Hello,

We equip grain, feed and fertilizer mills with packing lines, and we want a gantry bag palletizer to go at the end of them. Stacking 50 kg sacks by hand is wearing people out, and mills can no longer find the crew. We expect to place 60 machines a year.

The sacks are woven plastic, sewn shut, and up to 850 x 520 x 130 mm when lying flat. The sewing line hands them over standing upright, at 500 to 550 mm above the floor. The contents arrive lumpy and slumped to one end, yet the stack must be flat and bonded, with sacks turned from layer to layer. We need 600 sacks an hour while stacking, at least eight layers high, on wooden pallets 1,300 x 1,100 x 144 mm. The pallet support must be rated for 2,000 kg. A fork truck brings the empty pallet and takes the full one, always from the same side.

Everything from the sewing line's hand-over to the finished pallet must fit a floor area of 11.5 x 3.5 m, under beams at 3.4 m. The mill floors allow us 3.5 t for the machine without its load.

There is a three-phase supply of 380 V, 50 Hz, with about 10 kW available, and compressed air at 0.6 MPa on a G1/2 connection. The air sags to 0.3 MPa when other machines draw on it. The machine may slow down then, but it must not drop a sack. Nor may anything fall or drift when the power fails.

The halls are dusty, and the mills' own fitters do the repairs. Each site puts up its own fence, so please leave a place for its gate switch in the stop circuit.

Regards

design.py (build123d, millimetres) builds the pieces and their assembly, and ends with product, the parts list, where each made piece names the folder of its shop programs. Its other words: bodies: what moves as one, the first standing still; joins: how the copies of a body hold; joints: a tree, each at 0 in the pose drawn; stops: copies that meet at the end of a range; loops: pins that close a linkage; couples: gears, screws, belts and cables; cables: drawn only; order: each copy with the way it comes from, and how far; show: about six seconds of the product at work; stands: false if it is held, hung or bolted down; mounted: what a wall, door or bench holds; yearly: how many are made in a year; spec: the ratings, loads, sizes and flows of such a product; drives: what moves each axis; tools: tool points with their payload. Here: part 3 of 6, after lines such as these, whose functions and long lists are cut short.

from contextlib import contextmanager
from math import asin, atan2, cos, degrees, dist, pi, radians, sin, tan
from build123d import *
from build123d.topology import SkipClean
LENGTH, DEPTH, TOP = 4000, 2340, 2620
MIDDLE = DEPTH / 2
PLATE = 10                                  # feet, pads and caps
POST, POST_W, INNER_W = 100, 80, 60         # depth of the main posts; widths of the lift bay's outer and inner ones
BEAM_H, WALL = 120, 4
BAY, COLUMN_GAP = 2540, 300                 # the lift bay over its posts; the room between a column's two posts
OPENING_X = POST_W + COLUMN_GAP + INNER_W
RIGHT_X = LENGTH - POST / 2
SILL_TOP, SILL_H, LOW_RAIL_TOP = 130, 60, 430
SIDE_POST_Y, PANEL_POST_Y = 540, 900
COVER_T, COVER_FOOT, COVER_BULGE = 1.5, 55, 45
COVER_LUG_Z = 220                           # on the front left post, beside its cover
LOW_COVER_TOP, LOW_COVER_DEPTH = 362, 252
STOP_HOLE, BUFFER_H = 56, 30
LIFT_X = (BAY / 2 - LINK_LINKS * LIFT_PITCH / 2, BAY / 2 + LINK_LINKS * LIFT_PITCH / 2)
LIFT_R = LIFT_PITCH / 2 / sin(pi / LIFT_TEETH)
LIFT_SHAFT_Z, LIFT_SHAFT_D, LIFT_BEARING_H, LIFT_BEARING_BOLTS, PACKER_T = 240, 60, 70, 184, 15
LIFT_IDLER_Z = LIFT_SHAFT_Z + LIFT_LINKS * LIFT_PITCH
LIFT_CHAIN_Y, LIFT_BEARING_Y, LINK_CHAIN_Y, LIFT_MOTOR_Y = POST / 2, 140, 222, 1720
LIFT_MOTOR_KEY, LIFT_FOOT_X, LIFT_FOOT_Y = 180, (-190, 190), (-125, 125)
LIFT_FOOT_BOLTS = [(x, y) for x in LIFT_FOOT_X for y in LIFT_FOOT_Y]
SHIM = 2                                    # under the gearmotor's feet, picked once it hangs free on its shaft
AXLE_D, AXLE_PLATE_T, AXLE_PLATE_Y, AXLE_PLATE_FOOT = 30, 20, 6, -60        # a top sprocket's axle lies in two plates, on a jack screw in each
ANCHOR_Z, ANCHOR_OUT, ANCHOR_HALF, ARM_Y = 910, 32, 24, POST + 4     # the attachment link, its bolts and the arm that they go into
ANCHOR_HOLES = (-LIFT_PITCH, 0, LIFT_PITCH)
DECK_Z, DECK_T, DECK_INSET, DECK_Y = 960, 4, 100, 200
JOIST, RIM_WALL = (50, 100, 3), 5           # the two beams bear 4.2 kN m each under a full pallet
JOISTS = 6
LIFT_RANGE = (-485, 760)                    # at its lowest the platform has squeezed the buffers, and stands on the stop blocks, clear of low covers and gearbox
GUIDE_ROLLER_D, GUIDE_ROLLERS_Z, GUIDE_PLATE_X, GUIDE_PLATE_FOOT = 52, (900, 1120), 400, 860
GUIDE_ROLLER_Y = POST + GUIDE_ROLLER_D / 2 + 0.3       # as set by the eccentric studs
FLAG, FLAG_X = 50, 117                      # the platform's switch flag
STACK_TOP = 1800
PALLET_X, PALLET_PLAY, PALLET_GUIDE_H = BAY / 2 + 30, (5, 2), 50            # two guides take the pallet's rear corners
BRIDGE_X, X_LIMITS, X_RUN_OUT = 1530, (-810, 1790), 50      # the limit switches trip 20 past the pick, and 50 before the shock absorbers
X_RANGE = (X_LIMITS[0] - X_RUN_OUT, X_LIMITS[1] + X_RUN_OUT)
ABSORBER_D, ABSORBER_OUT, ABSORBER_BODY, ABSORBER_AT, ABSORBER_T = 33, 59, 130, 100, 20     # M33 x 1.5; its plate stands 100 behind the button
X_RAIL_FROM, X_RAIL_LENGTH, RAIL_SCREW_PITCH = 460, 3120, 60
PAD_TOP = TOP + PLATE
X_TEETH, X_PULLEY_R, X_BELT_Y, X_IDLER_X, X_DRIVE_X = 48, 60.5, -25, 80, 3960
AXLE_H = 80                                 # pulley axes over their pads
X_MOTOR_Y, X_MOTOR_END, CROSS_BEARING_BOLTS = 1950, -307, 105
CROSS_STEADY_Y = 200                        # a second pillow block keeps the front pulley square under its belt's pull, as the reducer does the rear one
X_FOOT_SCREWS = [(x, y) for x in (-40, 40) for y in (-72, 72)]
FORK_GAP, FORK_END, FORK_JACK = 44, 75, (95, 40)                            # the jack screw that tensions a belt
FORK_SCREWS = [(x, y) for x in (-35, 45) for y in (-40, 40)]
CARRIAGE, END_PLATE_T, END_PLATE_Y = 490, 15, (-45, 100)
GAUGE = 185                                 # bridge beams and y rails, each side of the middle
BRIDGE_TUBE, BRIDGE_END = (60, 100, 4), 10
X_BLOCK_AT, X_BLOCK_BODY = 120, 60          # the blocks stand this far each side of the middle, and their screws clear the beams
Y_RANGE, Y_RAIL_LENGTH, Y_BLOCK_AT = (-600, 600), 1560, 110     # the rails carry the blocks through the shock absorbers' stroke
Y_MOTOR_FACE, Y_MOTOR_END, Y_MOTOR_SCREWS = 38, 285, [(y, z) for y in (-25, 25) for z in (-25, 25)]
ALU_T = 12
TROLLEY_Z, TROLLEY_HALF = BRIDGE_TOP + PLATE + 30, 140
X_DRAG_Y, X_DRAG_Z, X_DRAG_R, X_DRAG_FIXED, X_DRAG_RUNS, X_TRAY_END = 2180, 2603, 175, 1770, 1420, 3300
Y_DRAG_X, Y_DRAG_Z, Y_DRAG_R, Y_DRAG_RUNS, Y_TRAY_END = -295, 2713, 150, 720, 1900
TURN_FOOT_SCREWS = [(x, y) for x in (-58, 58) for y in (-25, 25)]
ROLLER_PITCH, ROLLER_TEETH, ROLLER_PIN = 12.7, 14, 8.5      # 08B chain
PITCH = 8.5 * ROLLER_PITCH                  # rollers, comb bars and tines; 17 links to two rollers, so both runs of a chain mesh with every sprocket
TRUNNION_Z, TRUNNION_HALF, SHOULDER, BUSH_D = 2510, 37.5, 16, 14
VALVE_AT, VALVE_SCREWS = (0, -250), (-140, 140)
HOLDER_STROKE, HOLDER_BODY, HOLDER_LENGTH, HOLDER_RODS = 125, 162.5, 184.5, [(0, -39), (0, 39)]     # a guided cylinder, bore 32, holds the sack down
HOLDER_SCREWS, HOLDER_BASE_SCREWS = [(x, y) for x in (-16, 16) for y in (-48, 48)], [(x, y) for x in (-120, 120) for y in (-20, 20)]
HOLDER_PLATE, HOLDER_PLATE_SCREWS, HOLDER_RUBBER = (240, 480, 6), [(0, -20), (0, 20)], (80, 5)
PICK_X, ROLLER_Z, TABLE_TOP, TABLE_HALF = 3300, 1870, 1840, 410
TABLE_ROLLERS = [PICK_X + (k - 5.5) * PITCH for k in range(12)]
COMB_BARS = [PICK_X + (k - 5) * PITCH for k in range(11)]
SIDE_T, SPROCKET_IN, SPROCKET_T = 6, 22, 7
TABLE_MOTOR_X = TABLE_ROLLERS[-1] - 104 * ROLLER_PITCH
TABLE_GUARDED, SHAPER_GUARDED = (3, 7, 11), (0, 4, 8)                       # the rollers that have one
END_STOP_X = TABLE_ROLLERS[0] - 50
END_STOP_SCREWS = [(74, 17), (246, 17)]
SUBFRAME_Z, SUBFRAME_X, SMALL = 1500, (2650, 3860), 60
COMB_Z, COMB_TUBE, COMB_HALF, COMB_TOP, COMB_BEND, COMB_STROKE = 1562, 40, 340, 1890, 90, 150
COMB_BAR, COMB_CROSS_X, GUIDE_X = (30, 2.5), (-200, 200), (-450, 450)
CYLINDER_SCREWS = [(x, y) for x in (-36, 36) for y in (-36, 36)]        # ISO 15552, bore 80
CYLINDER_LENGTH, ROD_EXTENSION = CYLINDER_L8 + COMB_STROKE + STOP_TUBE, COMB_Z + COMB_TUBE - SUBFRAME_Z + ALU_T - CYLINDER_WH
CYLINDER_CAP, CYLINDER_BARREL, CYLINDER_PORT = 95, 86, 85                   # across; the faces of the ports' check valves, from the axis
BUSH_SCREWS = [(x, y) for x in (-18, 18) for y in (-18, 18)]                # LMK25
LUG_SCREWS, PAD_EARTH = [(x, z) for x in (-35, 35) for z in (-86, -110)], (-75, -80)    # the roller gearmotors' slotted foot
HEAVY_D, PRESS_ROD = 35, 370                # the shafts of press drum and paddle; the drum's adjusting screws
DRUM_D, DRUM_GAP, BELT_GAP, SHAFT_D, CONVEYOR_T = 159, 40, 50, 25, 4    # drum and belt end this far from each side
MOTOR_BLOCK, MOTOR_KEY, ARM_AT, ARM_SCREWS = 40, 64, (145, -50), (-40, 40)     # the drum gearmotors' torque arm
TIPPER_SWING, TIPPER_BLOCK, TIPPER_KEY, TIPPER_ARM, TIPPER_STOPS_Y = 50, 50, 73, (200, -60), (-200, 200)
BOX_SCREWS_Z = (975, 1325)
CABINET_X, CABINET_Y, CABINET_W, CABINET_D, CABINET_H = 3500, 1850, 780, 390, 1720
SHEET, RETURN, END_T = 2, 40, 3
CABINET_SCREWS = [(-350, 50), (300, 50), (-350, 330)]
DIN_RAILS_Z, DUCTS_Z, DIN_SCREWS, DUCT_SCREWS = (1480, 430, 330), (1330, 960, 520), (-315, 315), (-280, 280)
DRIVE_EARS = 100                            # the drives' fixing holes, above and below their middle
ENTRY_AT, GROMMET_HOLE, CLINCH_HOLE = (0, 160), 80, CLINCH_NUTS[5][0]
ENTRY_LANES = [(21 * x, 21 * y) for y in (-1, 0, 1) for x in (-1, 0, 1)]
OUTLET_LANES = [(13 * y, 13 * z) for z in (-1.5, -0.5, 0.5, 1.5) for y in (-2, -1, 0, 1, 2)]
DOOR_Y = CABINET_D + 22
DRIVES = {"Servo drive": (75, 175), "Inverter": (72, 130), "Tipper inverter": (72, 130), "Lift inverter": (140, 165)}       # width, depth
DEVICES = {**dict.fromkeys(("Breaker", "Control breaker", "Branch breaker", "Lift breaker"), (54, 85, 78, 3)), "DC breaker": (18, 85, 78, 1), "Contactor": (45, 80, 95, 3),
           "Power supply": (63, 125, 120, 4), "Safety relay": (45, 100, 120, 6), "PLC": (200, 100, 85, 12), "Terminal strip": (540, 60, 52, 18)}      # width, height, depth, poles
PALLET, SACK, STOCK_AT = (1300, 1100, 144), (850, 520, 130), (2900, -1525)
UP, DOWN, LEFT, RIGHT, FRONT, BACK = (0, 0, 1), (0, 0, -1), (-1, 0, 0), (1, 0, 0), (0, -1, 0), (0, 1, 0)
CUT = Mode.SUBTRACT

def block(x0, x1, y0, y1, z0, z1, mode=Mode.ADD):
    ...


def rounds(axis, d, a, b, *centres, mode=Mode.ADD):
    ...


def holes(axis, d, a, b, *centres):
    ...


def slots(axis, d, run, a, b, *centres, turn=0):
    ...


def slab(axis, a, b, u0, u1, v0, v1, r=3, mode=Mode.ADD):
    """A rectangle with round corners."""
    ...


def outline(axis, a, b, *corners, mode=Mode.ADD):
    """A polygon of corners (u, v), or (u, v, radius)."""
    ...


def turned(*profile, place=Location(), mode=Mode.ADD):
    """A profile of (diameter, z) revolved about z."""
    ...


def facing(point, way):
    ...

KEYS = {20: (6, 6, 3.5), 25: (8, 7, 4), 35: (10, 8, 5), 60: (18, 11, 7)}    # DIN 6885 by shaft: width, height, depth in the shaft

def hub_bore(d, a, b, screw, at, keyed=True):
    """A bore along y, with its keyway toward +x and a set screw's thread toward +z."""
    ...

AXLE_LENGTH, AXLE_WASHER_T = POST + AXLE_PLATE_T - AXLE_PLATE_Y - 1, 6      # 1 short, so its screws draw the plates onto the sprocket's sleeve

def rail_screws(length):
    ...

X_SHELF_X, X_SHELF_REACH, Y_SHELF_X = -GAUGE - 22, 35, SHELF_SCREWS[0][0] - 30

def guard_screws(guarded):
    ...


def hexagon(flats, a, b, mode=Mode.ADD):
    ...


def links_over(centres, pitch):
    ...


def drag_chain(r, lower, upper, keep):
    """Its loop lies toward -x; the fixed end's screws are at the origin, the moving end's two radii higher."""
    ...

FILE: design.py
X_DRAG_END = BRIDGE_X + X_SHELF_X - X_SHELF_REACH
X_DRAG_BEND = (X_DRAG_FIXED + X_DRAG_END - X_DRAG_RUNS) / 2
X_DRAG = (X_DRAG_R, X_DRAG_FIXED - X_DRAG_BEND, X_DRAG_END - X_DRAG_BEND)
Y_DRAG = (Y_DRAG_R, Y_DRAG_RUNS / 2, Y_DRAG_RUNS / 2)


def make_x_drag_chain():
    return drag_chain(*X_DRAG, Keep.BOTTOM)


def make_x_drag_loop():
    return drag_chain(*X_DRAG, Keep.TOP)


def make_y_drag_chain():
    return drag_chain(*Y_DRAG, Keep.BOTTOM)


def make_y_drag_loop():
    return drag_chain(*Y_DRAG, Keep.TOP)


# ---- Motors: the output lies along y about the origin

def servo(axis, side, a, b, centre=(0, 0)):
    """A servo motor's body from its flange at a to its encoder cap at b, with a power and an encoder socket on top."""
    (u, v), h, way = centre, side / 2, 1 if b > a else -1
    c = 0.18 * side
    slab(axis, a, a + way * 10, u - h, u + h, v - h, v + h, 0.08 * side)
    outline(axis, a, b - way * 25, *[(u + s * x, v + t * y) for s, t, pair in ((1, 1, 1), (-1, 1, -1), (-1, -1, 1), (1, -1, -1)) for x, y in ((h, h - c), (h - c, h))[::pair]])
    rounds(axis, 0.85 * side, a, b, centre)
    rounds("Z", 20, v, v + h + 14, *[(b - way * k, u) if axis == "X" else (u, b - way * k) for k in (14, 55)])


def induction_motor(d, a, b, centre):
    """A finned motor along x with its fan cowl at b and its terminal box on top."""
    y, z = centre
    rounds("X", 0.94 * d, a, a + 12, centre)
    gap = [(d / 2, -0.06 * d), (0.42 * d, -0.05 * d), (0.42 * d, 0.05 * d), (d / 2, 0.06 * d)]
    outline("X", a, b - 0.45 * d, *[(y + r * cos(t) - w * sin(t), z + r * sin(t) + w * cos(t)) for t in (k * pi / 10 for k in range(20)) for r, w in gap])
    turned((0, 0), (d, 0), (d, 0.28 * d), (0.88 * d, 0.42 * d), (0.55 * d, 0.5 * d), (0, 0.5 * d), place=facing((b - d / 2, y, z), RIGHT))
    slab("Z", z, z + d / 2 + 25, a + 25, a + 105, y - 40, y + 40, 6)


def hollow_output(bore, outside, a, b, screw):
    with BuildPart() as p:
        rounds("Y", outside, a, b)
        hub_bore(bore, a, b, screw, b - screw / 2 - 3)
    return p.part


def solid_output(d, a, b, key_at):
    width, height, depth = KEYS[d]
    with BuildPart() as p:
        rounds("Y", d, a, b)
        block(0, d / 2 - depth + height, key_at - 14, key_at + 14, -width / 2, width / 2)
    return p.part


def make_lift_gearmotor():
    with BuildPart() as p:
        outline("Y", -100, 100, (-160, -90), (-130, -90), (-130, -120, 15), (130, -120, 15), (130, -90), (250, -90), (250, 190, 20), (138, 190), (138, 115), (-160, 115, 60))
        for x in LIFT_FOOT_X:
            slab("Z", -90, -68, x - 35, x + 35, -155, 155, 8)
        rounds("Y", 190, -110, 110)
        induction_motor(200, 250, 700, (0, 95))
        rounds("X", 190, 590, 720, (0, 95))     # brake and encoder hood
        turned((0, 0), (190, 0), (160, 45), (90, 75), (0, 82), place=facing((720, 0, 95), RIGHT))
        holes("Y", 85.1, -110, 110)
        holes("Z", 17.5, -90, -68, *LIFT_FOOT_BOLTS)
    return p.part


def make_lift_gearmotor_output():
    return hollow_output(LIFT_SHAFT_D, 85, -112, 128, 10)


def make_x_servo():
    with BuildPart() as p:
        slab("Z", -AXLE_H, 12 - AXLE_H, -55, 55, -85, 85, 6)
        slab("Y", -58, 58, -58, 58, -AXLE_H, 60, 10)
        rounds("X", 100, -105, -58)
        servo("X", 130, -105, X_MOTOR_END)
        holes("Y", 40.1, -58, 58)
        holes("Z", 9, -AXLE_H, 0, *X_FOOT_SCREWS)
    return p.part


def make_x_servo_output():
    return hollow_output(SHAFT_D, 40, -60, 72, 6)


def make_y_servo():
    with BuildPart() as p:
        rounds("Y", 50, -3, 0)
        slab("Y", 0, 105, -42, 42, -42, 42, 10)
        servo("Y", 80, 105, Y_MOTOR_END)
        holes("Y", 20.1, -3, 40)
        holes("Y", 6, 0, 14, *Y_MOTOR_SCREWS)
    return p.part


def make_y_servo_output():
    return solid_output(20, -Y_MOTOR_FACE - 33, 40, -Y_MOTOR_FACE - 5)


def make_turn_servo():
    with BuildPart() as p:
        slab("Z", 0, 10, -68, 68, -42, 42, 5)
        slab("Z", 0, 72, -46, 46, -46, 46, 10)
        rounds("Y", 56, 46, 80, (0, 38))
        servo("Y", 60, 80, 215, (0, 38))
        holes("Z", 32.1, 0, 72)
        holes("Z", 6.6, 0, 10, *TURN_FOOT_SCREWS)
    return p.part


def make_turn_servo_output():
    return hollow_output(20, 32, 1, 84, 6)


def worm_gearmotor(arm, screws, seat, take_up=0):
    """Size 063: it is mounted on y = 0, and its motor points toward +x."""
    with BuildPart() as p:
        outline("Y", 0, 8, *arm)
        slab("Y", 8, 118, -72, 72, -72, 105, 14)
        induction_motor(140, 72, 295, (64, 63))
        holes("Y", seat + 0.1, 0, 118)
        if take_up:
            slots("Y", 9, take_up, 0, 8, *screws)
        else:
            holes("Y", 9, 0, 8, *screws)
    return p.part


MOTOR_REACH = PLATE + POST_W + SPROCKET_IN


def make_roller_gearmotor():
    return worm_gearmotor([(-52, -122, 8), (52, -122, 8), (52, 50, 8), (-52, 50, 8)], LUG_SCREWS, SHAFT_D, take_up=12)


def make_roller_gearmotor_output():
    return solid_output(SHAFT_D, -MOTOR_REACH - 6, 110, -MOTOR_REACH + 10)


def make_drum_gearmotor():
    return worm_gearmotor([(-55, -70, 8), (205, -70, 8), (205, -30, 8), (55, -30), (55, 50, 8), (-55, 50, 8)], [(ARM_AT[0] + x, ARM_AT[1]) for x in ARM_SCREWS], 40)


def make_drum_gearmotor_output():
    return hollow_output(SHAFT_D, 40, 2, 132, 6)


def make_tipper_gearmotor():
    """Size 090, with a brake under its fan cowl; it is mounted on y = 0, and its motor points toward +x."""
    x, z = TIPPER_ARM
    with BuildPart() as p:
        outline("Y", 0, 8, (-80, z - 25, 8), (x + 60, z - 25, 8), (x + 60, z + 25, 8), (80, z + 25), (80, 70, 8), (-80, 70, 8))
        slab("Y", 8, 138, -103, 103, -103, 135, 18)
        induction_motor(175, 103, 440, (TIPPER_KEY, 90))
        holes("Y", 50.1, 0, 138)
        holes("Y", 9, 0, 8, *[(x + u, z) for u in ARM_SCREWS])
    return p.part


def make_tipper_gearmotor_output():
    return hollow_output(HEAVY_D, 50, 2, 154, 8)


# ---- Pneumatics

def make_jaw_cylinder():
    """About its trunnions, with the rod downward."""
    with BuildPart() as p:
        slab("Z", -18, 18, -36, 36, -TRUNNION_HALF, TRUNNION_HALF, 8)
        rounds("Z", 68, 18, 150)
        rounds("X", 14, -44, 0, (0, 30), (0, 138))      # ports, with pilot check valves
        block(-8, 8, -42, -30, 40, 125)                 # reed switches
        holes("Z", 20.1, -18, 138)
        for s in (-1, 1):
            holes("Y", 10, s * (TRUNNION_HALF - 19), s * TRUNNION_HALF)
    return p.part


def make_jaw_cylinder_rod():
    with BuildPart() as p:
        rounds("Y", 28, -7.5, 7.5)
        block(-8, 8, -7.5, 7.5, 0, 30)
        hexagon(22, 30, 44)
        rounds("Z", 20, 44, 190)
        holes("Y", 12.05, -8, 8)
    return p.part


def make_holder_cylinder():
    with BuildPart() as p:
        slab("Z", -HOLDER_BODY, 0, -24, 24, -56, 56, 3)
        rounds("Y", 14, -68, -56, (0, -20), (0, 20 - HOLDER_BODY))      # ports, with pilot check valves
        holes("Z", 20.1, -HOLDER_BODY, 0, *HOLDER_RODS)
        holes("Z", 16.1, -HOLDER_BODY, -10)
        holes("Z", 8, -20, 0, *HOLDER_SCREWS)
    return p.part


def make_holder_cylinder_rod():
    """From the face of its end plate."""
    with BuildPart() as p:
        slab("Z", 0, 12, -22, 22, -55, 55, 3)
        rounds("Z", 20, 12, HOLDER_LENGTH + 42, *HOLDER_RODS)
        rounds("Z", 16, 12, HOLDER_LENGTH - 10)
        holes("Z", 8, 0, 12, *HOLDER_PLATE_SCREWS)
    return p.part


def make_holder_rubber():
    (width, t), half = HOLDER_RUBBER, HOLDER_PLATE[1] / 2 - 20
    with BuildPart() as p:
        block(-width / 2, width / 2, -half, half, -t, 0)
    return p.part


def make_comb_cylinder():
    end, half = -CYLINDER_LENGTH, CYLINDER_CAP / 2
    with BuildPart() as p:
        for a, b in ((-35, 0), (end, end + 30)):
            slab("Z", a, b, -half, half, -half, half, 8)
        rounds("Z", CYLINDER_BARREL, end + 30, -35)
        rounds("Z", 10, end + 30, -35, *CYLINDER_SCREWS)
        rounds("Z", 45, 0, 10)
        rounds("Y", 20, half, CYLINDER_PORT, (0, -18), (0, end + 15))       # ports, with throttles and pilot check valves
        holes("Z", 25.1, end + 45, 10)
        holes("Z", 10, -18, 0, *CYLINDER_SCREWS)
    return p.part


def make_comb_cylinder_rod():
    with BuildPart() as p:
        turned((0, -380), (25, -380), (25, 0), (20, 0), (20, 40), (0, 40))
    return p.part


def make_head_valve():
    with BuildPart() as p:
        slab("Z", 0, 6, -152, 152, -35, 35)
        slab("Z", 6, 62, -120, 10, -32, 32)             # two 5/2 valves on their base
        rounds("X", 28, 10, 50, (-16, 38), (16, 38))
        slab("Z", 6, 78, 50, 125, -32, 32, 6)           # terminal box
        holes("Z", 6.6, 0, 6, *[(x, 0) for x in VALVE_SCREWS])
    return p.part


def make_air_unit():
    """Filter, regulator, dump valve and the comb's valve on one bracket; its inlet is G1/2."""
    with BuildPart() as p:
        slab("X", -3, 0, -122, 122, -30, 30)
        block(-68, -3, -98, 98, -28, 28)
        rounds("Z", 52, -150, -28, (-38, 65))
        rounds("Z", 44, 28, 85, (-38, 65))
        rounds("X", 42, -86, -68, (65, 0))
        block(-58, -20, -85, -45, 28, 90)
        holes("Y", 20.96, 80, 98, (-38, 0))
        holes("X", 5.5, -3, 0, (-110, 0), (110, 0))
    return p.part


# ---- Electrics: devices stand on y = 0 and face +y

def make_sensor():
    with BuildPart() as p:
        rounds("Z", 12, -60, 0)
    return p.part


def drive(width, deep):
    with BuildPart() as p:
        slab("Y", 0, 3, -width / 2, width / 2, -DRIVE_EARS - 10, DRIVE_EARS + 10)
        block(-width / 2, width / 2, 3, deep, -88, 88)
        for k in range(5):
            x = (k - 2) * width / 5.5
            block(x - width / 20, x + width / 20, 8, 40, -88, 88, CUT)       # heat sink
        block(-0.3 * width, 0.3 * width, deep, deep + 4, 30, 75)             # keypad
        block(-0.4 * width, 0.4 * width, deep, deep + 12, -85, -55)          # plug-in terminals
        holes("Y", 5.5, 0, 3, (0, -DRIVE_EARS), (0, DRIVE_EARS))
    return p.part


def make_servo_drive():
    return drive(*DRIVES["Servo drive"])


def make_inverter():
    return drive(*DRIVES["Inverter"])


def make_lift_inverter():
    return drive(*DRIVES["Lift inverter"])


def make_braking_resistor():
    with BuildPart() as p:
        slab("Y", 0, 3, -30, 30, -DRIVE_EARS - 10, DRIVE_EARS + 10)
        slab("Z", -88, 88, -30, 30, 2, 34, 4)
        holes("Y", 5.5, 0, 3, (0, -DRIVE_EARS), (0, DRIVE_EARS))
    return p.part


def make_din_rail():
    half = [(13.5, 0), (13.5, 6.5), (17.5, 6.5), (17.5, 7.5), (12.5, 7.5), (12.5, 1)]
    with BuildPart() as p:
        outline("X", -330, 330, *[(y, z) for z, y in half], *[(y, -z) for z, y in half[::-1]])
        holes("Y", 5.5, 0, 1, *[(x, 0) for x in DIN_SCREWS])
    return p.part


def rail_device(width, high, deep, poles):
    """It clips on a 35 mm top-hat rail, and has a row of terminals above and below."""
    with BuildPart() as p:
        block(-width / 2, width / 2, 3, deep - 18, -high / 2, high / 2)
        block(-width / 2, width / 2, 3, deep, -high / 4, high / 4)
        block(-width, width, 0, 7.5, -13.6, 13.6, CUT)
        block(-width, width, 6.5, 7.5, -17.5, 17.5, CUT)
        holes("Y", 6, deep - 24, deep, *[((k + 0.5 - poles / 2) * width / poles, s * 0.38 * high) for k in range(poles) for s in (-1, 1)])
    return p.part


def make_breaker():
    return rail_device(*DEVICES["Breaker"])


def make_dc_breaker():
    return rail_device(*DEVICES["DC breaker"])


def make_contactor():
    return rail_device(*DEVICES["Contactor"])


def make_power_supply():
    return rail_device(*DEVICES["Power supply"])


def make_safety_relay():
    return rail_device(*DEVICES["Safety relay"])


def make_plc():
    return rail_device(*DEVICES["PLC"])


def make_terminal_strip():
    return rail_device(*DEVICES["Terminal strip"])


def make_wire_duct():
    with BuildPart() as p:
        block(-330, 330, 0, 60, -20, 20)
        block(-330, 330, 2, 60, -18, 18, CUT)
        with Locations(*[(x, 40, 0) for x in range(-300, 301, 50)]):
            Box(16, 50, 50, mode=CUT)
        holes("Y", 5.5, 0, 2, *[(x, 0) for x in DUCT_SCREWS])
    return p.part


def grille(deep):
    with BuildPart() as p:
        slab("X", -6, 0, -80, 80, -80, 80, 5)
        slab("X", 0, deep, -61, 61, -61, 61, 4)
        with Locations(*[(0, 0, z) for z in range(-48, 49, 12)]):
            Box(2 * deep + 20, 106, 7, mode=CUT)
        holes("X", 5.5, -6, 0, (-70, -70), (70, 70))
    return p.part


def make_filter_fan():
    return grille(55)


def make_outlet_filter():
    return grille(14)


def cable_entry(sheet, lanes, d):
    with BuildPart() as p:
        turned((0, -3), (GROMMET_HOLE, -3), (GROMMET_HOLE + 1.5, 0), (GROMMET_HOLE, 0), (GROMMET_HOLE, sheet), (94, sheet), (92, sheet + 4), (0, sheet + 4))
        holes("Z", d, -3, sheet + 4, *lanes)
    return p.part


def make_floor_grommet():
    return cable_entry(END_T, ENTRY_LANES, 18)


def make_side_grommet():
    return cable_entry(SHEET, OUTLET_LANES, 11)


def make_touch_screen():
    with BuildPart() as p:
        slab("Y", 0, 6, -116, 116, -76, 76, 5)
        block(-95, 95, -32, 0, -68, 68)
        block(-78, 78, 5, 6, -44, 44, CUT)
        holes("Y", 5.5, 0, 6, (-108, 0), (108, 0))
    return p.part


def make_stop_button():
    with BuildPart() as p:
        turned((0, -48), (20, -48), (20, -16), (22, -16), (22, 0), (30, 0), (30, 12), (20, 12), (20, 20), (40, 20), (40, 28), (26, 33), (0, 33))
    return p.part


def make_isolator():
    with BuildPart() as p:
        turned((0, -60), (20, -60), (20, -16), (22, -16), (22, 0), (0, 0))
        slab("Z", 0, 8, -32, 32, -32, 32, 5)
        slab("Z", 8, 32, -7, 7, -26, 26, 5)
    return p.part


def make_operator_box():
    with BuildPart() as p:
        slab("X", 0, 3, -25, 25, -190, 190)
        slab("X", 3, 130, -110, 110, -160, 160, 6)
        rounds("X", 28, 130, 144, (0, 0), (0, -80))       # start and reset
        turned((0, 0), (30, 0), (30, 12), (20, 12), (20, 20), (40, 20), (40, 28), (26, 33), (0, 33), place=facing((130, 0, 80), RIGHT))     # emergency stop
        holes("X", 6.6, 0, 3, *[(0, z - sum(BOX_SCREWS_Z) / 2) for z in BOX_SCREWS_Z])
    return p.part


def make_door_seal():
    """Free it is 27 high; it is drawn as the locked door squeezes it"""
    a, b = CABINET_D, DOOR_Y - SHEET
    with BuildPart() as p:
        slab("Y", a, b, -381, 381, 20, CABINET_H - 20, 20)
        slab("Y", a, b, -373, 373, 28, CABINET_H - 28, 12, CUT)
    return p.part


def make_hinge_pin():
    with BuildPart() as p:
        rounds("Z", 15, -50, 0)
        rounds("Z", 8, 0, 30)
        block(-4, 3, -38, 0, -50, 0)
    return p.part


def make_hinge_barrel():
    with BuildPart() as p:
        rounds("Z", 15, 0, 50)
        block(0, 8, -4, 6, 0.5, 50)
        holes("Z", 8.1, 0, 32)
    return p.part


def make_lock_body():
    with BuildPart() as p:
        turned((12.1, -18), (22, -18), (22, 0), (30, 0), (28, 18), (20.4, 18), (20.4, 5), (12.1, 5))
    return p.part


def make_lock_spindle():
    seat = CABINET_D - SHEET - 0.2 - DOOR_Y
    with BuildPart() as p:
        turned((0, seat), (14, seat), (14, -18.1), (12, -18.1), (12, 5.1), (20, 5.1), (20, 10), (0, 10))
        rounds("Z", 5, 10, 17)                  # it takes a double-bit key
        slab("Z", 10, 15, -1.5, 1.5, -7, 7, 1)
        block(-4, 4, -4, 4, seat - 2.9, seat)
        holes("Z", 5, seat - 3, seat + 8)
    return p.part


# ---- What it handles

def make_pallet():
    (length, width, high), board = PALLET, 20
    with BuildPart() as p:
        for x in (-length / 2, -75, length / 2 - 150):
            block(x, x + 150, -width / 2, width / 2, 0, high - board)
        for k in range(7):
            y = -width / 2 + k * (width - 120) / 6
            block(-length / 2, length / 2, y, y + 120, high - board, high)
    return p.part


def make_sack():
    length, width, high = SACK
    with BuildPart() as p:
        for rise, inset, r in ((0, 95, 90), (0.12, 42, 80), (0.42, 0, 35), (0.75, 45, 90), (0.93, 105, 100), (1, 165, 80)):
            with BuildSketch(Plane.XY.offset(rise * high)):
                RectangleRounded(length - 2 * inset, width - 2 * inset, r)
        loft()
    return p.part


# ======================================================================== where each copy goes, in the order of assembly

PLACES, BODIES, JOINS, ORDER, JOINTS, COUPLES = {}, {"frame": []}, [], [], [], []
NOW = {"base": Location(), "body": "frame", "steps": ORDER}


def point(x=0, y=0, z=0):
    return [round(v, 3) for v in (NOW["base"] * Pos(x, y, z)).position]


def heading(way):
    return [round(a - b, 6) for a, b in zip((NOW["base"] * Pos(way)).position, NOW["base"].position)]


def coming(way, travel, path):
    return {"path": [heading(move) for move in path]} if path else {"from": heading(way), "travel": travel}


@contextmanager
def stage(base=Location(), body=None, group=None, way=UP, travel=400, path=None):
    """What is put inside is placed from base and moves with body; a group is built aside and then comes from way, or along path."""
    before, come = dict(NOW), coming(way, travel, path)
    NOW.update(base=NOW["base"] * base, body=body or NOW["body"], steps=[] if group else NOW["steps"])
    yield
    if group:
        before["steps"] += [{"group": group, "steps": NOW["steps"]}, {"put": ["@" + group], **come}]
    NOW.update(before)


def copy(piece, place, body=None):
    PLACES.setdefault(piece, []).append(NOW["base"] * place)
    name = f"{piece}-{len(PLACES[piece])}"
    BODIES.setdefault(body or NOW["body"], []).append(name)
    return name


def put(piece, *places, way=UP, travel=150, body=None, path=None, singly=False, each=False, aside=None, **joins):
    """One step, or one a copy. A join such as weld=[...] names the copies that each new one is joined to, or each=True pairs them off."""
    names = [copy(piece, place, body) for place in places]
    NOW["steps"].extend({"put": batch, **coming(way, travel, path), **({"aside": aside} if aside else {})} for batch in ([[name] for name in names] if singly else [names[:]]))
    for kind, others in joins.items():
        JOINS.extend([a, b, kind] for k, a in enumerate(names) for b in ([others[k]] if each else others))
    return names

def unit(*parts, way=UP, travel=150):
    """The parts (piece, place, body) of one bought unit, in one step."""
    names = [copy(*part) for part in parts]
    NOW["steps"].append({"put": names[:], "from": heading(way), "travel": travel})
    return names


def lace(*parts, how="threaded"):
    """A belt, chain or lagging, with what belongs to it."""
    names = [copy(*part) for part in parts]
    NOW["steps"].append({"put": names[:], "in_place": how})
    return names[0]


def screws(piece, way, *points, travel=None, **more):
    """Fasteners at points, with their heads toward way."""
    length = int(piece.rpartition("x")[2]) if piece[-1].isdigit() and "x" in piece else 30
    return put(piece, *[facing(p, way) for p in points], way=way, travel=travel or length + 5, **more)


def joint(name, kind, on, at, axis, **more):
    JOINTS.append({"name": name, "type": kind, "on": on, "moves": name, "at": point(*at), "axis": heading(axis), **more})


def couple(follows, drive_joint, follower, driver, belt, **more):
    COUPLES.append({"follows": follows, "drive": drive_joint, "between": [follower, driver], "belt": belt, **more})


def set_screw(size, bore, y, body=None):
    """In a hub on a shaft along y."""
    return screws(f"Set screw M{size}x{size}", UP, (0, y, bore / 2 + size), body=body, travel=25)


def bearing(kind, bore, size, grip, body, housing=Location(), fixed="frame", way=BACK, travel=200):
    """An insert bearing that slides on along y, and the set screw in its ring."""
    unit((kind, housing, fixed), (kind + " ring", Location(), body), way=way, travel=travel)
    set_screw(size, bore, grip, body)


def key(d, y):
    put(f"Key {KEYS[d][0]}", Pos(0, y, 0), way=RIGHT, travel=30)


def rivet_nuts(d, way, points, tubes):
    put(f"Rivet nut M{d}", *[facing(p, way) for p in points], way=way, travel=20, crimp=tubes, each=True)


def clinch_nuts(sheet, way, *points):
    put("Clinch nut", *[facing(p, way) for p in points], way=way, travel=10, press=sheet)


def sensor(piece, place, front=None, rear=None, way=DOWN):
    """It looks along z of place. Its lock nuts bear on the front and rear of what holds it, these distances behind its face."""
    with stage(place):
        put(piece, Location(), way=way, travel=65)
        for behind, side in ((front, UP), (rear, DOWN)):
            if behind:
                screws("Sensor nut", side, (0, 0, -behind), travel=55)


def earth_screw(place):
    """Each separate frame is bonded to the earth core of its motor, on bare metal."""
    with stage(place):
        put("Earth lug", Location(), path=[(0, 0, 15), (0, 200, 0)])
        screws("Screw M6x10", UP, (0, 0, 1.6), path=[(0, 0, 15), (0, 200, 0)])


OVER = Rot(180, 0, 0)           # turns +y to -y and keeps a keyway toward +x
ABOUT = Rot(0, 0, 180)
ENDS = (POST / 2, DEPTH - POST / 2)
SIDES = (Location(), Pos(0, DEPTH, 0) * OVER)       # front and rear, for what lies about z = 0
CORNERS = [(x, rear) for x in (0, 1) for rear in (0, 1)]


def photocell_shelf(post, place, yaw):
    """A tab on a shelf on a post's face, turned by yaw;"""
    shelf = put("Cover tab", place, weld=post)
    turned_tab = place * Pos(20, 0, 0) * Rot(0, 0, yaw)
    put("Switch tab", turned_tab, weld=shelf)
    return turned_tab * facing((55, 0, 25), RIGHT)


def mirrored(y, rear):
    return DEPTH - y if rear else y


# ---- The frame: one MIG weldment, painted afterwards

walls = []
for rear, y in enumerate(ENDS):
    hand = Pos(0, 0, PLATE) * OVER if rear else Location()
    feet = put("Foot", Pos(POST_W / 2, y, 0) * hand, Pos(BAY - POST_W / 2, y, PLATE) * Rot(0, 180, 0) * hand, Pos(RIGHT_X, y, 0) * hand * Rot(0, 0, 90))
    left = put("Left post", Pos(POST_W / 2, y, 0), weld=feet[:1])
    middle = put("Middle post", Pos(BAY - POST_W / 2, y, 0) * ABOUT, weld=feet[1:2])
    right = put("Right post", Pos(RIGHT_X, y, PLATE), weld=feet[2:])
    out = BACK if rear else FRONT
    sill = put("Sill", Pos(POST_W, y, SILL_TOP - SILL_H / 2), way=out, weld=left + middle)
    low = put("Low rail", Pos(BAY, y, LOW_RAIL_TOP - BEAM_H / 2), way=out, weld=middle + right)
    inner = put("Inner post", Pos(OPENING_X - INNER_W / 2, y, 0) * ABOUT, Pos(BAY - OPENING_X + INNER_W / 2, y, 0), weld=sill)
    with stage(group=f"top beam {rear + 1}"):       # it is straightened with its pads on, and they are milled in line
        beam = put("Top beam", Pos(POST_W, y, TOP - BEAM_H / 2))
        put("X rail pad" if rear else "X datum pad", *[Pos(X_RAIL_FROM + k * X_RAIL_LENGTH / 2, y, TOP) for k in (0, 1)], singly=True, weld=beam)
    JOINS.extend([beam[0], post, "weld"] for post in left + middle + right + inner)
    walls.append(dict(left=left, middle=middle, right=right, sill=sill, low=low, inner=inner, beam=beam, outer=left + middle))


def both(post):
    return walls[0][post] + walls[1][post]


ties = {}
for name, post, x, top in (("top left", "left", POST_W / 2, TOP), ("low left", "left", POST_W / 2, SILL_TOP), ("low middle", "middle", BAY - POST_W / 2, SILL_TOP),
                           ("table left", "middle", BAY - POST_W / 2, TABLE_TOP - BEAM_H), ("low right", "right", RIGHT_X, LOW_RAIL_TOP),
                           ("table right", "right", RIGHT_X, TABLE_TOP - BEAM_H), ("top right", "right", RIGHT_X, TOP)):
    ties[name] = put("Cross tie", Pos(x, POST, top - BEAM_H / 2), way=RIGHT if post == "right" else LEFT, weld=both(post))
ties["low inner"] = put("Cross tie", Pos(LIFT_X[1] + LIFT_FOOT_X[0], POST, SILL_TOP - BEAM_H / 2), weld=both("sill"))
put("Side post", Pos(RIGHT_X, SIDE_POST_Y, TABLE_TOP - BEAM_H), way=RIGHT, weld=ties["table right"] + ties["top right"])
post = put("Panel post", Pos(RIGHT_X, PANEL_POST_Y, LOW_RAIL_TOP), way=RIGHT, weld=ties["table right"] + ties["low right"])
put("Side panel", Pos(RIGHT_X - 20, POST, LOW_RAIL_TOP), way=RIGHT, weld=post + walls[0]["right"])
DUCT_AT = (LENGTH + 50, DEPTH - POST / 2, 1850)
put("Cable duct", Pos(DUCT_AT), way=RIGHT, weld=walls[1]["right"])
bearer = put("Long bearer", Pos(CABINET_X, CABINET_Y + POST_W / 2, LOW_RAIL_TOP - BEAM_H / 2), weld=ties["low right"])
bearer += put("Short bearer", Pos(CABINET_X + CABINET_SCREWS[2][0], CABINET_Y, LOW_RAIL_TOP - BEAM_H / 2), weld=bearer + walls[1]["low"])
put("Gearbox pad", *[Pos(LIFT_X[1] + x, LIFT_MOTOR_Y, SILL_TOP) for x in LIFT_FOOT_X], weld=ties["low inner"] + ties["low middle"], each=True)
put("Reducer pad", Pos(X_DRIVE_X, X_MOTOR_Y, TOP), weld=ties["top right"])
put("Post cap", Pos(X_DRIVE_X, CROSS_STEADY_Y, TOP), weld=ties["top right"])
put("X chain tray", Pos(X_DRAG_FIXED, X_DRAG_Y, X_DRAG_Z), weld=walls[1]["beam"])
put("Cover lug", Pos(POST_W - 1, 0, COVER_LUG_Z), way=FRONT, weld=walls[0]["left"])
put("Switch plate", Pos(0, DEPTH - POST, 1690), way=FRONT, weld=walls[1]["left"])
put("Switch tab", Pos(POST_W, DEPTH - POST + 7, 420) * Rot(0, 90, 0) * Rot(0, 0, 90), way=RIGHT, weld=walls[1]["left"])
STACK_EYE = photocell_shelf(walls[1]["inner"][1:], Pos(BAY - OPENING_X, DEPTH - 40, STACK_TOP - 25) * ABOUT, 60)
X_SWITCHES = [BRIDGE_X + x + s * (X_BLOCK_AT + X_BLOCK_BODY / 2) for x, s in zip(X_LIMITS, (-1, 1))]
put("Limit tab", *[Pos(x, POST - 19, TOP) for x in X_SWITCHES], weld=walls[0]["beam"])

PAD_Z = LIFT_SHAFT_Z - LIFT_BEARING_H - PACKER_T
X_STOPS = [facing((BRIDGE_X + x + s * CARRIAGE / 2, 0, TOP + STOP_HOLE), (-s, 0, 0)) for x, s in zip(X_RANGE, (-1, 1))]
LIFT_STOPS = [GUIDE_PLATE_FOOT + LIFT_RANGE[0], GUIDE_ROLLERS_Z[1] + LIFT_RANGE[1] + GUIDE_ROLLER_D / 2 + BUFFER_H]
BUFFER_X = (OPENING_X - 20, BAY - OPENING_X + 20)
for rear, wall in enumerate(walls):
    y, inward = ENDS[rear], FRONT if rear else BACK
    for side, x in enumerate(LIFT_X):
        posts = [wall["outer"][side], wall["inner"][side]]
        put("Bearing pad", Pos(x, mirrored(LIFT_BEARING_Y, rear), PAD_Z), weld=posts)
        put("Sprocket plate", Pos(x, mirrored(POST + AXLE_PLATE_T / 2, rear), LIFT_IDLER_Z) * Rot(0, 0, 180 * side),
            path=[(0, 150 * inward[1], 0), (200 - 400 * side, 0, 0)], weld=posts[:1] + wall["beam"])
        put("Axle plate", Pos(x, mirrored(AXLE_PLATE_Y + AXLE_PLATE_T / 2, rear), LIFT_IDLER_Z), way=DOWN, weld=wall["beam"])
        put("Stop block", *[Pos(BUFFER_X[side], mirrored(POST + 20, rear), z + s * 20) * Rot(0, -90 if side else 90, 0) * Pos(0, 0, -STOP_HOLE) for z, s in zip(LIFT_STOPS, (-1, 1))],
            way=inward, weld=posts[1:])
        put("Cover tab", Pos(BAY - OPENING_X if side else OPENING_X, y, LOW_COVER_TOP - COVER_T) * Rot(0, 0, 180 * side), weld=posts[1:])
    put("Chain guide", Pos(BAY / 2, mirrored(0, rear), SILL_TOP) * Rot(0, 0, 180 * rear), weld=wall["sill"])
    pad = put("X idler pad", Pos(X_IDLER_X, 0, TOP + PLATE / 2) * SIDES[rear], weld=wall["beam"] + wall["left"])
    put("Jack tab", Pos(X_IDLER_X + FORK_JACK[0], mirrored(X_BELT_Y + FORK_JACK[1], rear), PAD_TOP), weld=pad)
    put("Post cap", Pos(X_DRIVE_X, y, TOP), weld=wall["right"])
    put("Absorber plate", *[Pos(stop.position.X, y, TOP) * turn * Pos(ABSORBER_AT, 0, 0) for stop, turn in zip(X_STOPS, (ABOUT, Location()))], weld=wall["beam"])

# the roller table is part of it
TABLE_BEAM_Y = TABLE_HALF + POST_W / 2
subrails, beams = [], []
for s in (-1, 1):
    y = MIDDLE + s * TABLE_BEAM_Y
    beams += put("Table beam", Pos(BAY - POST_W, y, TABLE_TOP - BEAM_H / 2), weld=ties["table left"] + ties["table right"])
    hangers = put("Table hanger", *[Pos(x, y, SUBFRAME_Z + SMALL) for x in (SUBFRAME_X[0] + 25, SUBFRAME_X[1] - 25)], way=DOWN, weld=beams[-1:])
    subrails += put("Subframe rail", Pos(SUBFRAME_X[0], y, SUBFRAME_Z + SMALL / 2), way=DOWN, weld=hangers)
sides = [put("Table side", Pos(TABLE_ROLLERS[0], MIDDLE + s * (TABLE_HALF - SIDE_T / 2), ROLLER_Z), weld=[b])[0] for s, b in zip((-1, 1), beams)]
subties = put("Subframe tie", *[Pos(PICK_X + x, MIDDLE - TABLE_BEAM_Y + SMALL / 2, SUBFRAME_Z + SMALL / 2) for x in COMB_CROSS_X], way=DOWN, weld=subrails)
put("Cylinder plate", Pos(PICK_X, MIDDLE, SUBFRAME_Z), way=DOWN, weld=subties)
put("Motor pad", Pos(TABLE_MOTOR_X, MIDDLE + TABLE_HALF + POST_W + PLATE, ROLLER_Z), way=BACK, weld=beams[1:])

rivet_nuts(8, UP, [(CABINET_X + x, CABINET_Y + y, LOW_RAIL_TOP) for x, y in CABINET_SCREWS], bearer[:1] + bearer)


# ---- Pallet lift

def lift_shaft_end(body, rear):
    """From the middle outward: the link chain's sprocket, the pillow block, the lift chain's sprocket."""
    wheels, way = [], BACK if rear else FRONT
    for y in (LINK_CHAIN_Y, LIFT_BEARING_Y, LIFT_CHAIN_Y):
        with stage(Pos(0, mirrored(y, rear), 0)):
            if y == LIFT_BEARING_Y:
                bearing("Lift bearing", LIFT_SHAFT_D, 10, 33.5, body, way=way, travel=300)
            else:
                key(LIFT_SHAFT_D, 16)
                wheels += put("Lift sprocket", Location(), way=way, travel=300)
                set_screw(10, LIFT_SHAFT_D, 31)
    return wheels


lift_wheels = []
for side, x in enumerate(LIFT_X):
    body = ("left lift shaft", "right lift shaft")[side]
    with stage(Pos(x, 0, LIFT_SHAFT_Z), body):
        if side:
            lift_motor = unit(("Lift gearmotor", Pos(0, LIFT_MOTOR_Y, 0), "frame"), ("Lift gearmotor output", Pos(0, LIFT_MOTOR_Y, 0), body), travel=400)
        with stage(group=body, way=FRONT, travel=DEPTH + 50):
            put("Lift shaft", Location())
            if side:
                put("Gearmotor key", Pos(0, LIFT_MOTOR_Y, 0), way=RIGHT, travel=30)
            wheels = lift_shaft_end(body, 0)
        lift_wheels.append(wheels + lift_shaft_end(body, 1))
        if side:
            set_screw(10, LIFT_SHAFT_D, LIFT_MOTOR_Y + 120)
        joint(body, "hinge", "frame", (0, MIDDLE, 0), BACK)
    put("Packer", *[Pos(x, mirrored(LIFT_BEARING_Y, rear), PAD_Z) for rear in (0, 1)], way=LEFT if side else RIGHT, travel=400)
    feet = [(x + s * LIFT_BEARING_BOLTS / 2, mirrored(LIFT_BEARING_Y, rear), PAD_Z + PACKER_T + 25) for s in (-1, 1) for rear in (0, 1)]
    screws("Washer M16", UP, *feet)
    screws("Bolt M16x60", UP, *[(u, v, z + 3) for u, v, z in feet], travel=450, singly=True)
for x, y in LIFT_FOOT_BOLTS:
    put("Shim", Pos(LIFT_X[1] + x, LIFT_MOTOR_Y + y, SILL_TOP + 20 - SHIM) * Rot(0, 0, 180 * (y > 0)), way=BACK if y > 0 else FRONT, travel=70)
screws("Bolt M16x40", UP, *[(LIFT_X[1] + x, LIFT_MOTOR_Y + y, LIFT_SHAFT_Z - 68) for x, y in LIFT_FOOT_BOLTS], travel=450, singly=True)
# The load never reverses, so a link chain's lower run is always taut and times the left shaft; the left jacks make up for its wear.
for rear in (0, 1):
    chain = lace(("Link chain", Pos(LIFT_X[0], mirrored(LINK_CHAIN_Y, rear), LIFT_SHAFT_Z)))
    couple("left lift shaft", "right lift shaft", lift_wheels[0][2 * rear], lift_wheels[1][2 * rear], chain)

ANCHOR_X = LIFT_R + ANCHOR_OUT
JOIST_Z = DECK_Z - DECK_T - JOIST[1] / 2
guide_rollers = []
with stage(body="lift", group="platform", way=LEFT, travel=BAY):
    rims = put("Platform beam", Pos(DECK_INSET, DECK_Y + JOIST[0] / 2, JOIST_Z))
    joists = put("Platform joist", *[Pos(BAY / 2 + (k / JOISTS - 0.5) * (BAY - 2 * DECK_INSET - JOIST[0]), DECK_Y + JOIST[0], JOIST_Z) for k in range(JOISTS + 1)], weld=rims)
    rims += put("Platform beam", Pos(DECK_INSET, DEPTH - DECK_Y - JOIST[0] / 2, JOIST_Z), weld=joists)
    for side, rear in CORNERS:
        out = BACK if rear else FRONT
        put("Chain arm", Pos(LIFT_X[side] + ANCHOR_X, mirrored(0, rear), ANCHOR_Z) * Rot(0, 0, 180 * rear), way=out, weld=[rims[rear]])
        x = BAY - GUIDE_PLATE_X + 6 if side else GUIDE_PLATE_X - 6
        put("Guide plate", Pos(x, mirrored(0, rear), 0) * Rot(0, 0, 180 * rear), way=out, weld=[rims[rear]])
    put("Switch flag", Pos(FLAG_X, DEPTH - DECK_Y + FLAG / 2, JOIST_Z - 40), way=BACK, weld=rims[1:])
    decks = [put("Deck plate", Pos(x, 0, DECK_Z - DECK_T), weld=rims + [end])[0] for x, end in zip((DECK_INSET + 5, BAY / 2 + 1), joists[::JOISTS])]
    corners = [Pos(PALLET_X + s * (PALLET[0] / 2 + PALLET_PLAY[0]), MIDDLE + PALLET[1] / 2 + PALLET_PLAY[1], DECK_Z + PALLET_GUIDE_H / 2) * Rot(0, 90 - 90 * s, 0) for s in (-1, 1)]
    put("Pallet guide", *corners, weld=decks, each=True)
for side, rear in CORNERS:
    way = LEFT if side else RIGHT
    for z in GUIDE_ROLLERS_Z:
        at, body = (BAY - GUIDE_PLATE_X if side else GUIDE_PLATE_X, mirrored(GUIDE_ROLLER_Y, rear), z), f"guide roller {len(guide_rollers) + 1}"
        guide_rollers.append(unit(("Guide roller stud", facing(at, way), "lift"), ("Guide roller", facing(at, way), body), way=way, travel=80)[1])
        screws("Nut M16", (-way[0], 0, 0), (at[0] - 12 * way[0], *at[1:]), body="lift", path=[(-22 * way[0], 0, 0), (0, 0, 200 if z > DECK_Z else -200)])
        joint(body, "hinge", "lift", at, RIGHT)
joint("lift", "slide", "frame", (BAY / 2, MIDDLE, DECK_Z), UP, range=list(LIFT_RANGE))
lift_buffers = [screws("Buffer", way, *[(x, mirrored(POST + 20, rear), z) for x in BUFFER_X for rear in (0, 1)]) for z, way in zip(LIFT_STOPS, (UP, DOWN))]

lift_chains = []
for side, rear in CORNERS:
    x, out, inward = LIFT_X[side], BACK if rear else FRONT, FRONT if rear else BACK
    body, place = f"top sprocket {len(lift_chains) + 1}", Pos(x, mirrored(LIFT_CHAIN_Y, rear), LIFT_IDLER_Z) * Rot(180 * rear, 180, 0)
    wheel = unit(("Top sprocket bush", place, "frame"), ("Top sprocket", place, body), way=DOWN, travel=200)[1]
    put("Sprocket axle", facing((x, mirrored(AXLE_PLATE_Y + 0.5, rear), LIFT_IDLER_Z), inward), way=out, travel=130)
    for face, way in ((AXLE_PLATE_Y, out), (POST + AXLE_PLATE_T, inward)):
        with stage(Pos(x, mirrored(face, rear), LIFT_IDLER_Z)):
            jack = -way[1] * AXLE_PLATE_T / 2
            screws("Nut M12", DOWN, (0, jack, AXLE_PLATE_FOOT))
            screws("Bolt M12x100", DOWN, (0, jack, -AXLE_D / 2 - 100))
            screws("Axle washer", way, (0, 0, 0))
            screws("Screw M10x25", way, (0, way[1] * AXLE_WASHER_T, 0))
    y = mirrored(LIFT_CHAIN_Y, rear)
    lift_chains.append(lace(("Lift chain", Pos(x, y, LIFT_SHAFT_Z) * Rot(0, -90, 0)), ("Attachment link", Pos(x + LIFT_R, y, ANCHOR_Z), "lift")))
    put("Anchor spacer", Pos(x + ANCHOR_X, mirrored(0, rear), ANCHOR_Z) * Rot(0, 0, 180 * rear), path=[(0, 0, 110), (-ANCHOR_X, 0, 0)], body="lift")
    screws("Screw M10x100", out, *[(x + ANCHOR_X, mirrored(LIFT_CHAIN_Y - ANCHOR_HALF, rear), ANCHOR_Z + z) for z in ANCHOR_HOLES], body="lift")
    joint(body, "hinge", "frame", (x, mirrored(LIFT_CHAIN_Y, rear), LIFT_IDLER_Z), BACK)
    couple(body, ("left lift shaft", "right lift shaft")[side], wheel, lift_wheels[side][1 + 2 * rear], lift_chains[-1])
couple("right lift shaft", "lift", lift_wheels[1][1], "Attachment link-3", lift_chains[2], ratio=round(-degrees(1 / LIFT_R), 4))

# ---- Lifting comb and table rollers

with stage(Pos(PICK_X, MIDDLE, 0)):
    under, spine = SUBFRAME_Z - ALU_T, COMB_Z + COMB_TUBE
    comb_cylinder = unit(("Comb cylinder", Pos(0, 0, under), "frame"), ("Comb cylinder rod", Pos(0, 0, spine), "comb"), way=DOWN, travel=180)
    screws("Screw M10x25", UP, *[(x, y, SUBFRAME_Z) for x, y in CYLINDER_SCREWS])
    put("Linear bush", *[Pos(x, 0, under) for x in GUIDE_X], way=DOWN)
    screws("Screw M5x16", DOWN, *[(g + x, y, under - 8) for g in GUIDE_X for x, y in BUSH_SCREWS])
    with stage(body="comb", group="comb", travel=700):
        middle = COMB_Z + COMB_TUBE / 2
        rails = put("Comb rail", Pos(COMB_BARS[0] - PICK_X - 20, -COMB_HALF, middle))
        cross = put("Comb tie", *[Pos(x, COMB_TUBE / 2 - COMB_HALF, middle) for x in COMB_CROSS_X], weld=rails)
        rails += put("Comb rail", Pos(COMB_BARS[0] - PICK_X - 20, COMB_HALF, middle), weld=cross)
        put("Comb spine", Pos(0, 0, spine), weld=cross)
        put("Comb bar", *[Pos(x - PICK_X, 0, spine) for x in COMB_BARS], weld=rails)
        put("Guide rod", *[Pos(x, 0, spine) for x in GUIDE_X], way=DOWN)
        screws("Screw M10x30", UP, *[(x, 0, spine + ALU_T) for x in GUIDE_X])
    screws("Rod nut", UP, (0, 0, spine + ALU_T), body="comb", path=[(0, 0, 40), (PITCH / 2, 0, 0), (0, 0, 400)])
    joint("comb", "slide", "frame", (0, 0, spine), UP, range=[0, COMB_STROKE])


def meshed(x, first, last):
    """Turns a roller's sprocket at x into the chain that runs from first to last."""
    pitch = (last - first) / links_over(last - first, ROLLER_PITCH)
    return Rot(0, ((first - x) / pitch + 0.5) % 1 * 360 / ROLLER_TEETH - 180 / ROLLER_TEETH, 0)


def roller_drive(name, x, half):
    with stage(Pos(x, MIDDLE + half + POST_W + PLATE, ROLLER_Z)):
        earth_screw(Plane((PAD_EARTH[0], 0, PAD_EARTH[1]), UP, BACK).location)
        motor = unit(("Roller gearmotor", Location(), "frame"), ("Roller gearmotor output", Location(), name), way=BACK)
        screws("Screw M8x16", BACK, *[(u, 8, v) for u, v in LUG_SCREWS])
        with stage(Pos(0, -MOTOR_REACH, 0), name):
            wheel = put("Motor sprocket", Location(), way=FRONT, travel=40)
            set_screw(6, SHAFT_D, 14)
        joint(name, "hinge", "frame", (0, 0, 0), FRONT)
    return motor, wheel[0]


def guard_chain(piece, first, half, guarded, way, travel):
    with stage(Pos(first, MIDDLE + half - SIDE_T, ROLLER_Z)):
        with stage(group=piece.lower(), way=way, travel=travel):
            clinch_nuts(put(piece, Location()), FRONT, *[(x, -SHEET, z) for x, z in guard_screws(guarded)])
        screws("Button screw M5x12", BACK, *[(x, SIDE_T, z) for x, z in guard_screws(guarded)])


table_motor, table_wheel = roller_drive("table", TABLE_MOTOR_X, TABLE_HALF)
table_rollers = []
for k, x in enumerate(TABLE_ROLLERS, 1):
    place = Pos(x, MIDDLE, ROLLER_Z) * meshed(x, TABLE_MOTOR_X, TABLE_ROLLERS[-1])
    table_rollers.append(unit(("Table roller axle", place, "frame"), ("Table roller", place, f"table roller {k}"))[1])
    joint(f"table roller {k}", "hinge", "frame", (x, MIDDLE, ROLLER_Z), FRONT)
for s in (-1, 1):
    screws("Screw M8x20", (0, s, 0), *[(x, MIDDLE + s * TABLE_HALF, ROLLER_Z) for x in TABLE_ROLLERS], singly=True)
chain = lace(("Table chain", Pos(TABLE_MOTOR_X, MIDDLE + TABLE_HALF - SPROCKET_IN, ROLLER_Z)))
for k, roller in enumerate(table_rollers, 1):
    couple(f"table roller {k}", "table", roller, table_wheel, chain)
guard_chain("Table chain guard", TABLE_ROLLERS[0], TABLE_HALF, TABLE_GUARDED, UP, 150)
put("End stop", Pos(END_STOP_X, MIDDLE, ROLLER_Z))
for s in (-1, 1):
    screws("Screw M5x8", (0, s, 0), *[(END_STOP_X + x, MIDDLE + s * (TABLE_HALF + 3), ROLLER_Z + z) for x, z in END_STOP_SCREWS])

# ---- Bridge


def guideway(axis, start, blocks, body, fixed, screw, under_head, length):
    """A rail along x from start with its blocks, screwed down; the blocks are pushed along for the screws under them."""
    runners = unit((f"{axis} rail", Pos(start, 0, 0), fixed), *[(f"{axis} block", Pos(x, 0, 0), body) for x in blocks])[1:]
    spots, shift = [(start + x, 0, under_head) for x in rail_screws(length)], (blocks[1] - blocks[0]) / 2
    covered = [p for p in spots if min(abs(p[0] - x) for x in blocks) < shift / 2]
    screws(screw, UP, *[p for p in spots if p not in covered], body=fixed)
    screws(screw, UP, *covered, body=fixed, aside=dict.fromkeys(runners, heading((shift, 0, 0))))


def fork(name, fixed, pulley, side, overhung=False):
    """An idler on its bolt in a welded fork, which a jack screw on one side pushes along its slots; where the pad overhangs, the screws have lock nuts."""
    with stage(body=fixed):
        with stage(group=name + " fork"):
            base = put("Fork base", Location())
            put("Fork cheek", *[Pos(0, s * (FORK_GAP / 2 + 3), 0) for s in (-1, 1)], weld=base)
            put("Fork lug", Pos(FORK_END - PLATE, side * FORK_JACK[1], 0), weld=base)
        outer = [(x, y) for x, y in FORK_SCREWS if overhung and y * side < 0]
        screws("Screw M8x16", UP, *[(x, y, 8) for x, y in FORK_SCREWS if (x, y) not in outer])
        if outer:
            screws("Screw M8x35", UP, *[(x, y, 8) for x, y in outer])
            screws("Nut M8", DOWN, *[(x, y, -PLATE) for x, y in outer])
        screws("Nut M10", RIGHT, (FORK_JACK[0] + 5, side * FORK_JACK[1], 25))
        screws("Bolt M10x40", RIGHT, (FORK_END + 40, side * FORK_JACK[1], 25))
        wheel = unit((pulley + " bush", Pos(0, 0, AXLE_H), fixed), (pulley, Pos(0, 0, AXLE_H), name))[1]
        screws("Bolt M12x70", FRONT, (0, -FORK_GAP / 2 - 6, AXLE_H))
        screws("Nut M12", BACK, (0, FORK_GAP / 2 + 6, AXLE_H))
    joint(name, "hinge", fixed, (0, 0, AXLE_H), BACK)
    return wheel


# The front rail lies against its shoulder. The rear one is set parallel to it by running the bridge along, and its pad is then tapped through it.
for y in ENDS:
    with stage(Pos(0, y, PAD_TOP)):
        guideway("X", X_RAIL_FROM, (BRIDGE_X - X_BLOCK_AT, BRIDGE_X + X_BLOCK_AT), "bridge", "frame", "Screw M6x20", 13, X_RAIL_LENGTH)
    for stop in X_STOPS:        # two take the bridge's 280 J and its drive's push in their 50 of stroke, at 5 kN each
        with stage(Pos(0, y, 0) * stop):
            put("Shock absorber", Location())
            screws("Absorber nut", UP, (0, 0, -ABSORBER_AT), travel=110)
            screws("Absorber nut", DOWN, (0, 0, -ABSORBER_AT - ABSORBER_T), travel=80)

ALONG_Y = Rot(0, 0, 90)
Y_RAIL_FROM = MIDDLE - Y_RAIL_LENGTH / 2
Y_STOPS = [MIDDLE + Y_RANGE[0] - TROLLEY_HALF, MIDDLE + Y_RANGE[1] + TROLLEY_HALF]
Y_SWITCHES = [MIDDLE + Y_RANGE[0] - 100, MIDDLE + Y_RANGE[1] + 100]
BEAM_SIDE = GAUGE + BRIDGE_TUBE[0] / 2
BRIDGE_ENDS = (Location(), Pos(0, DEPTH, 0) * ABOUT)
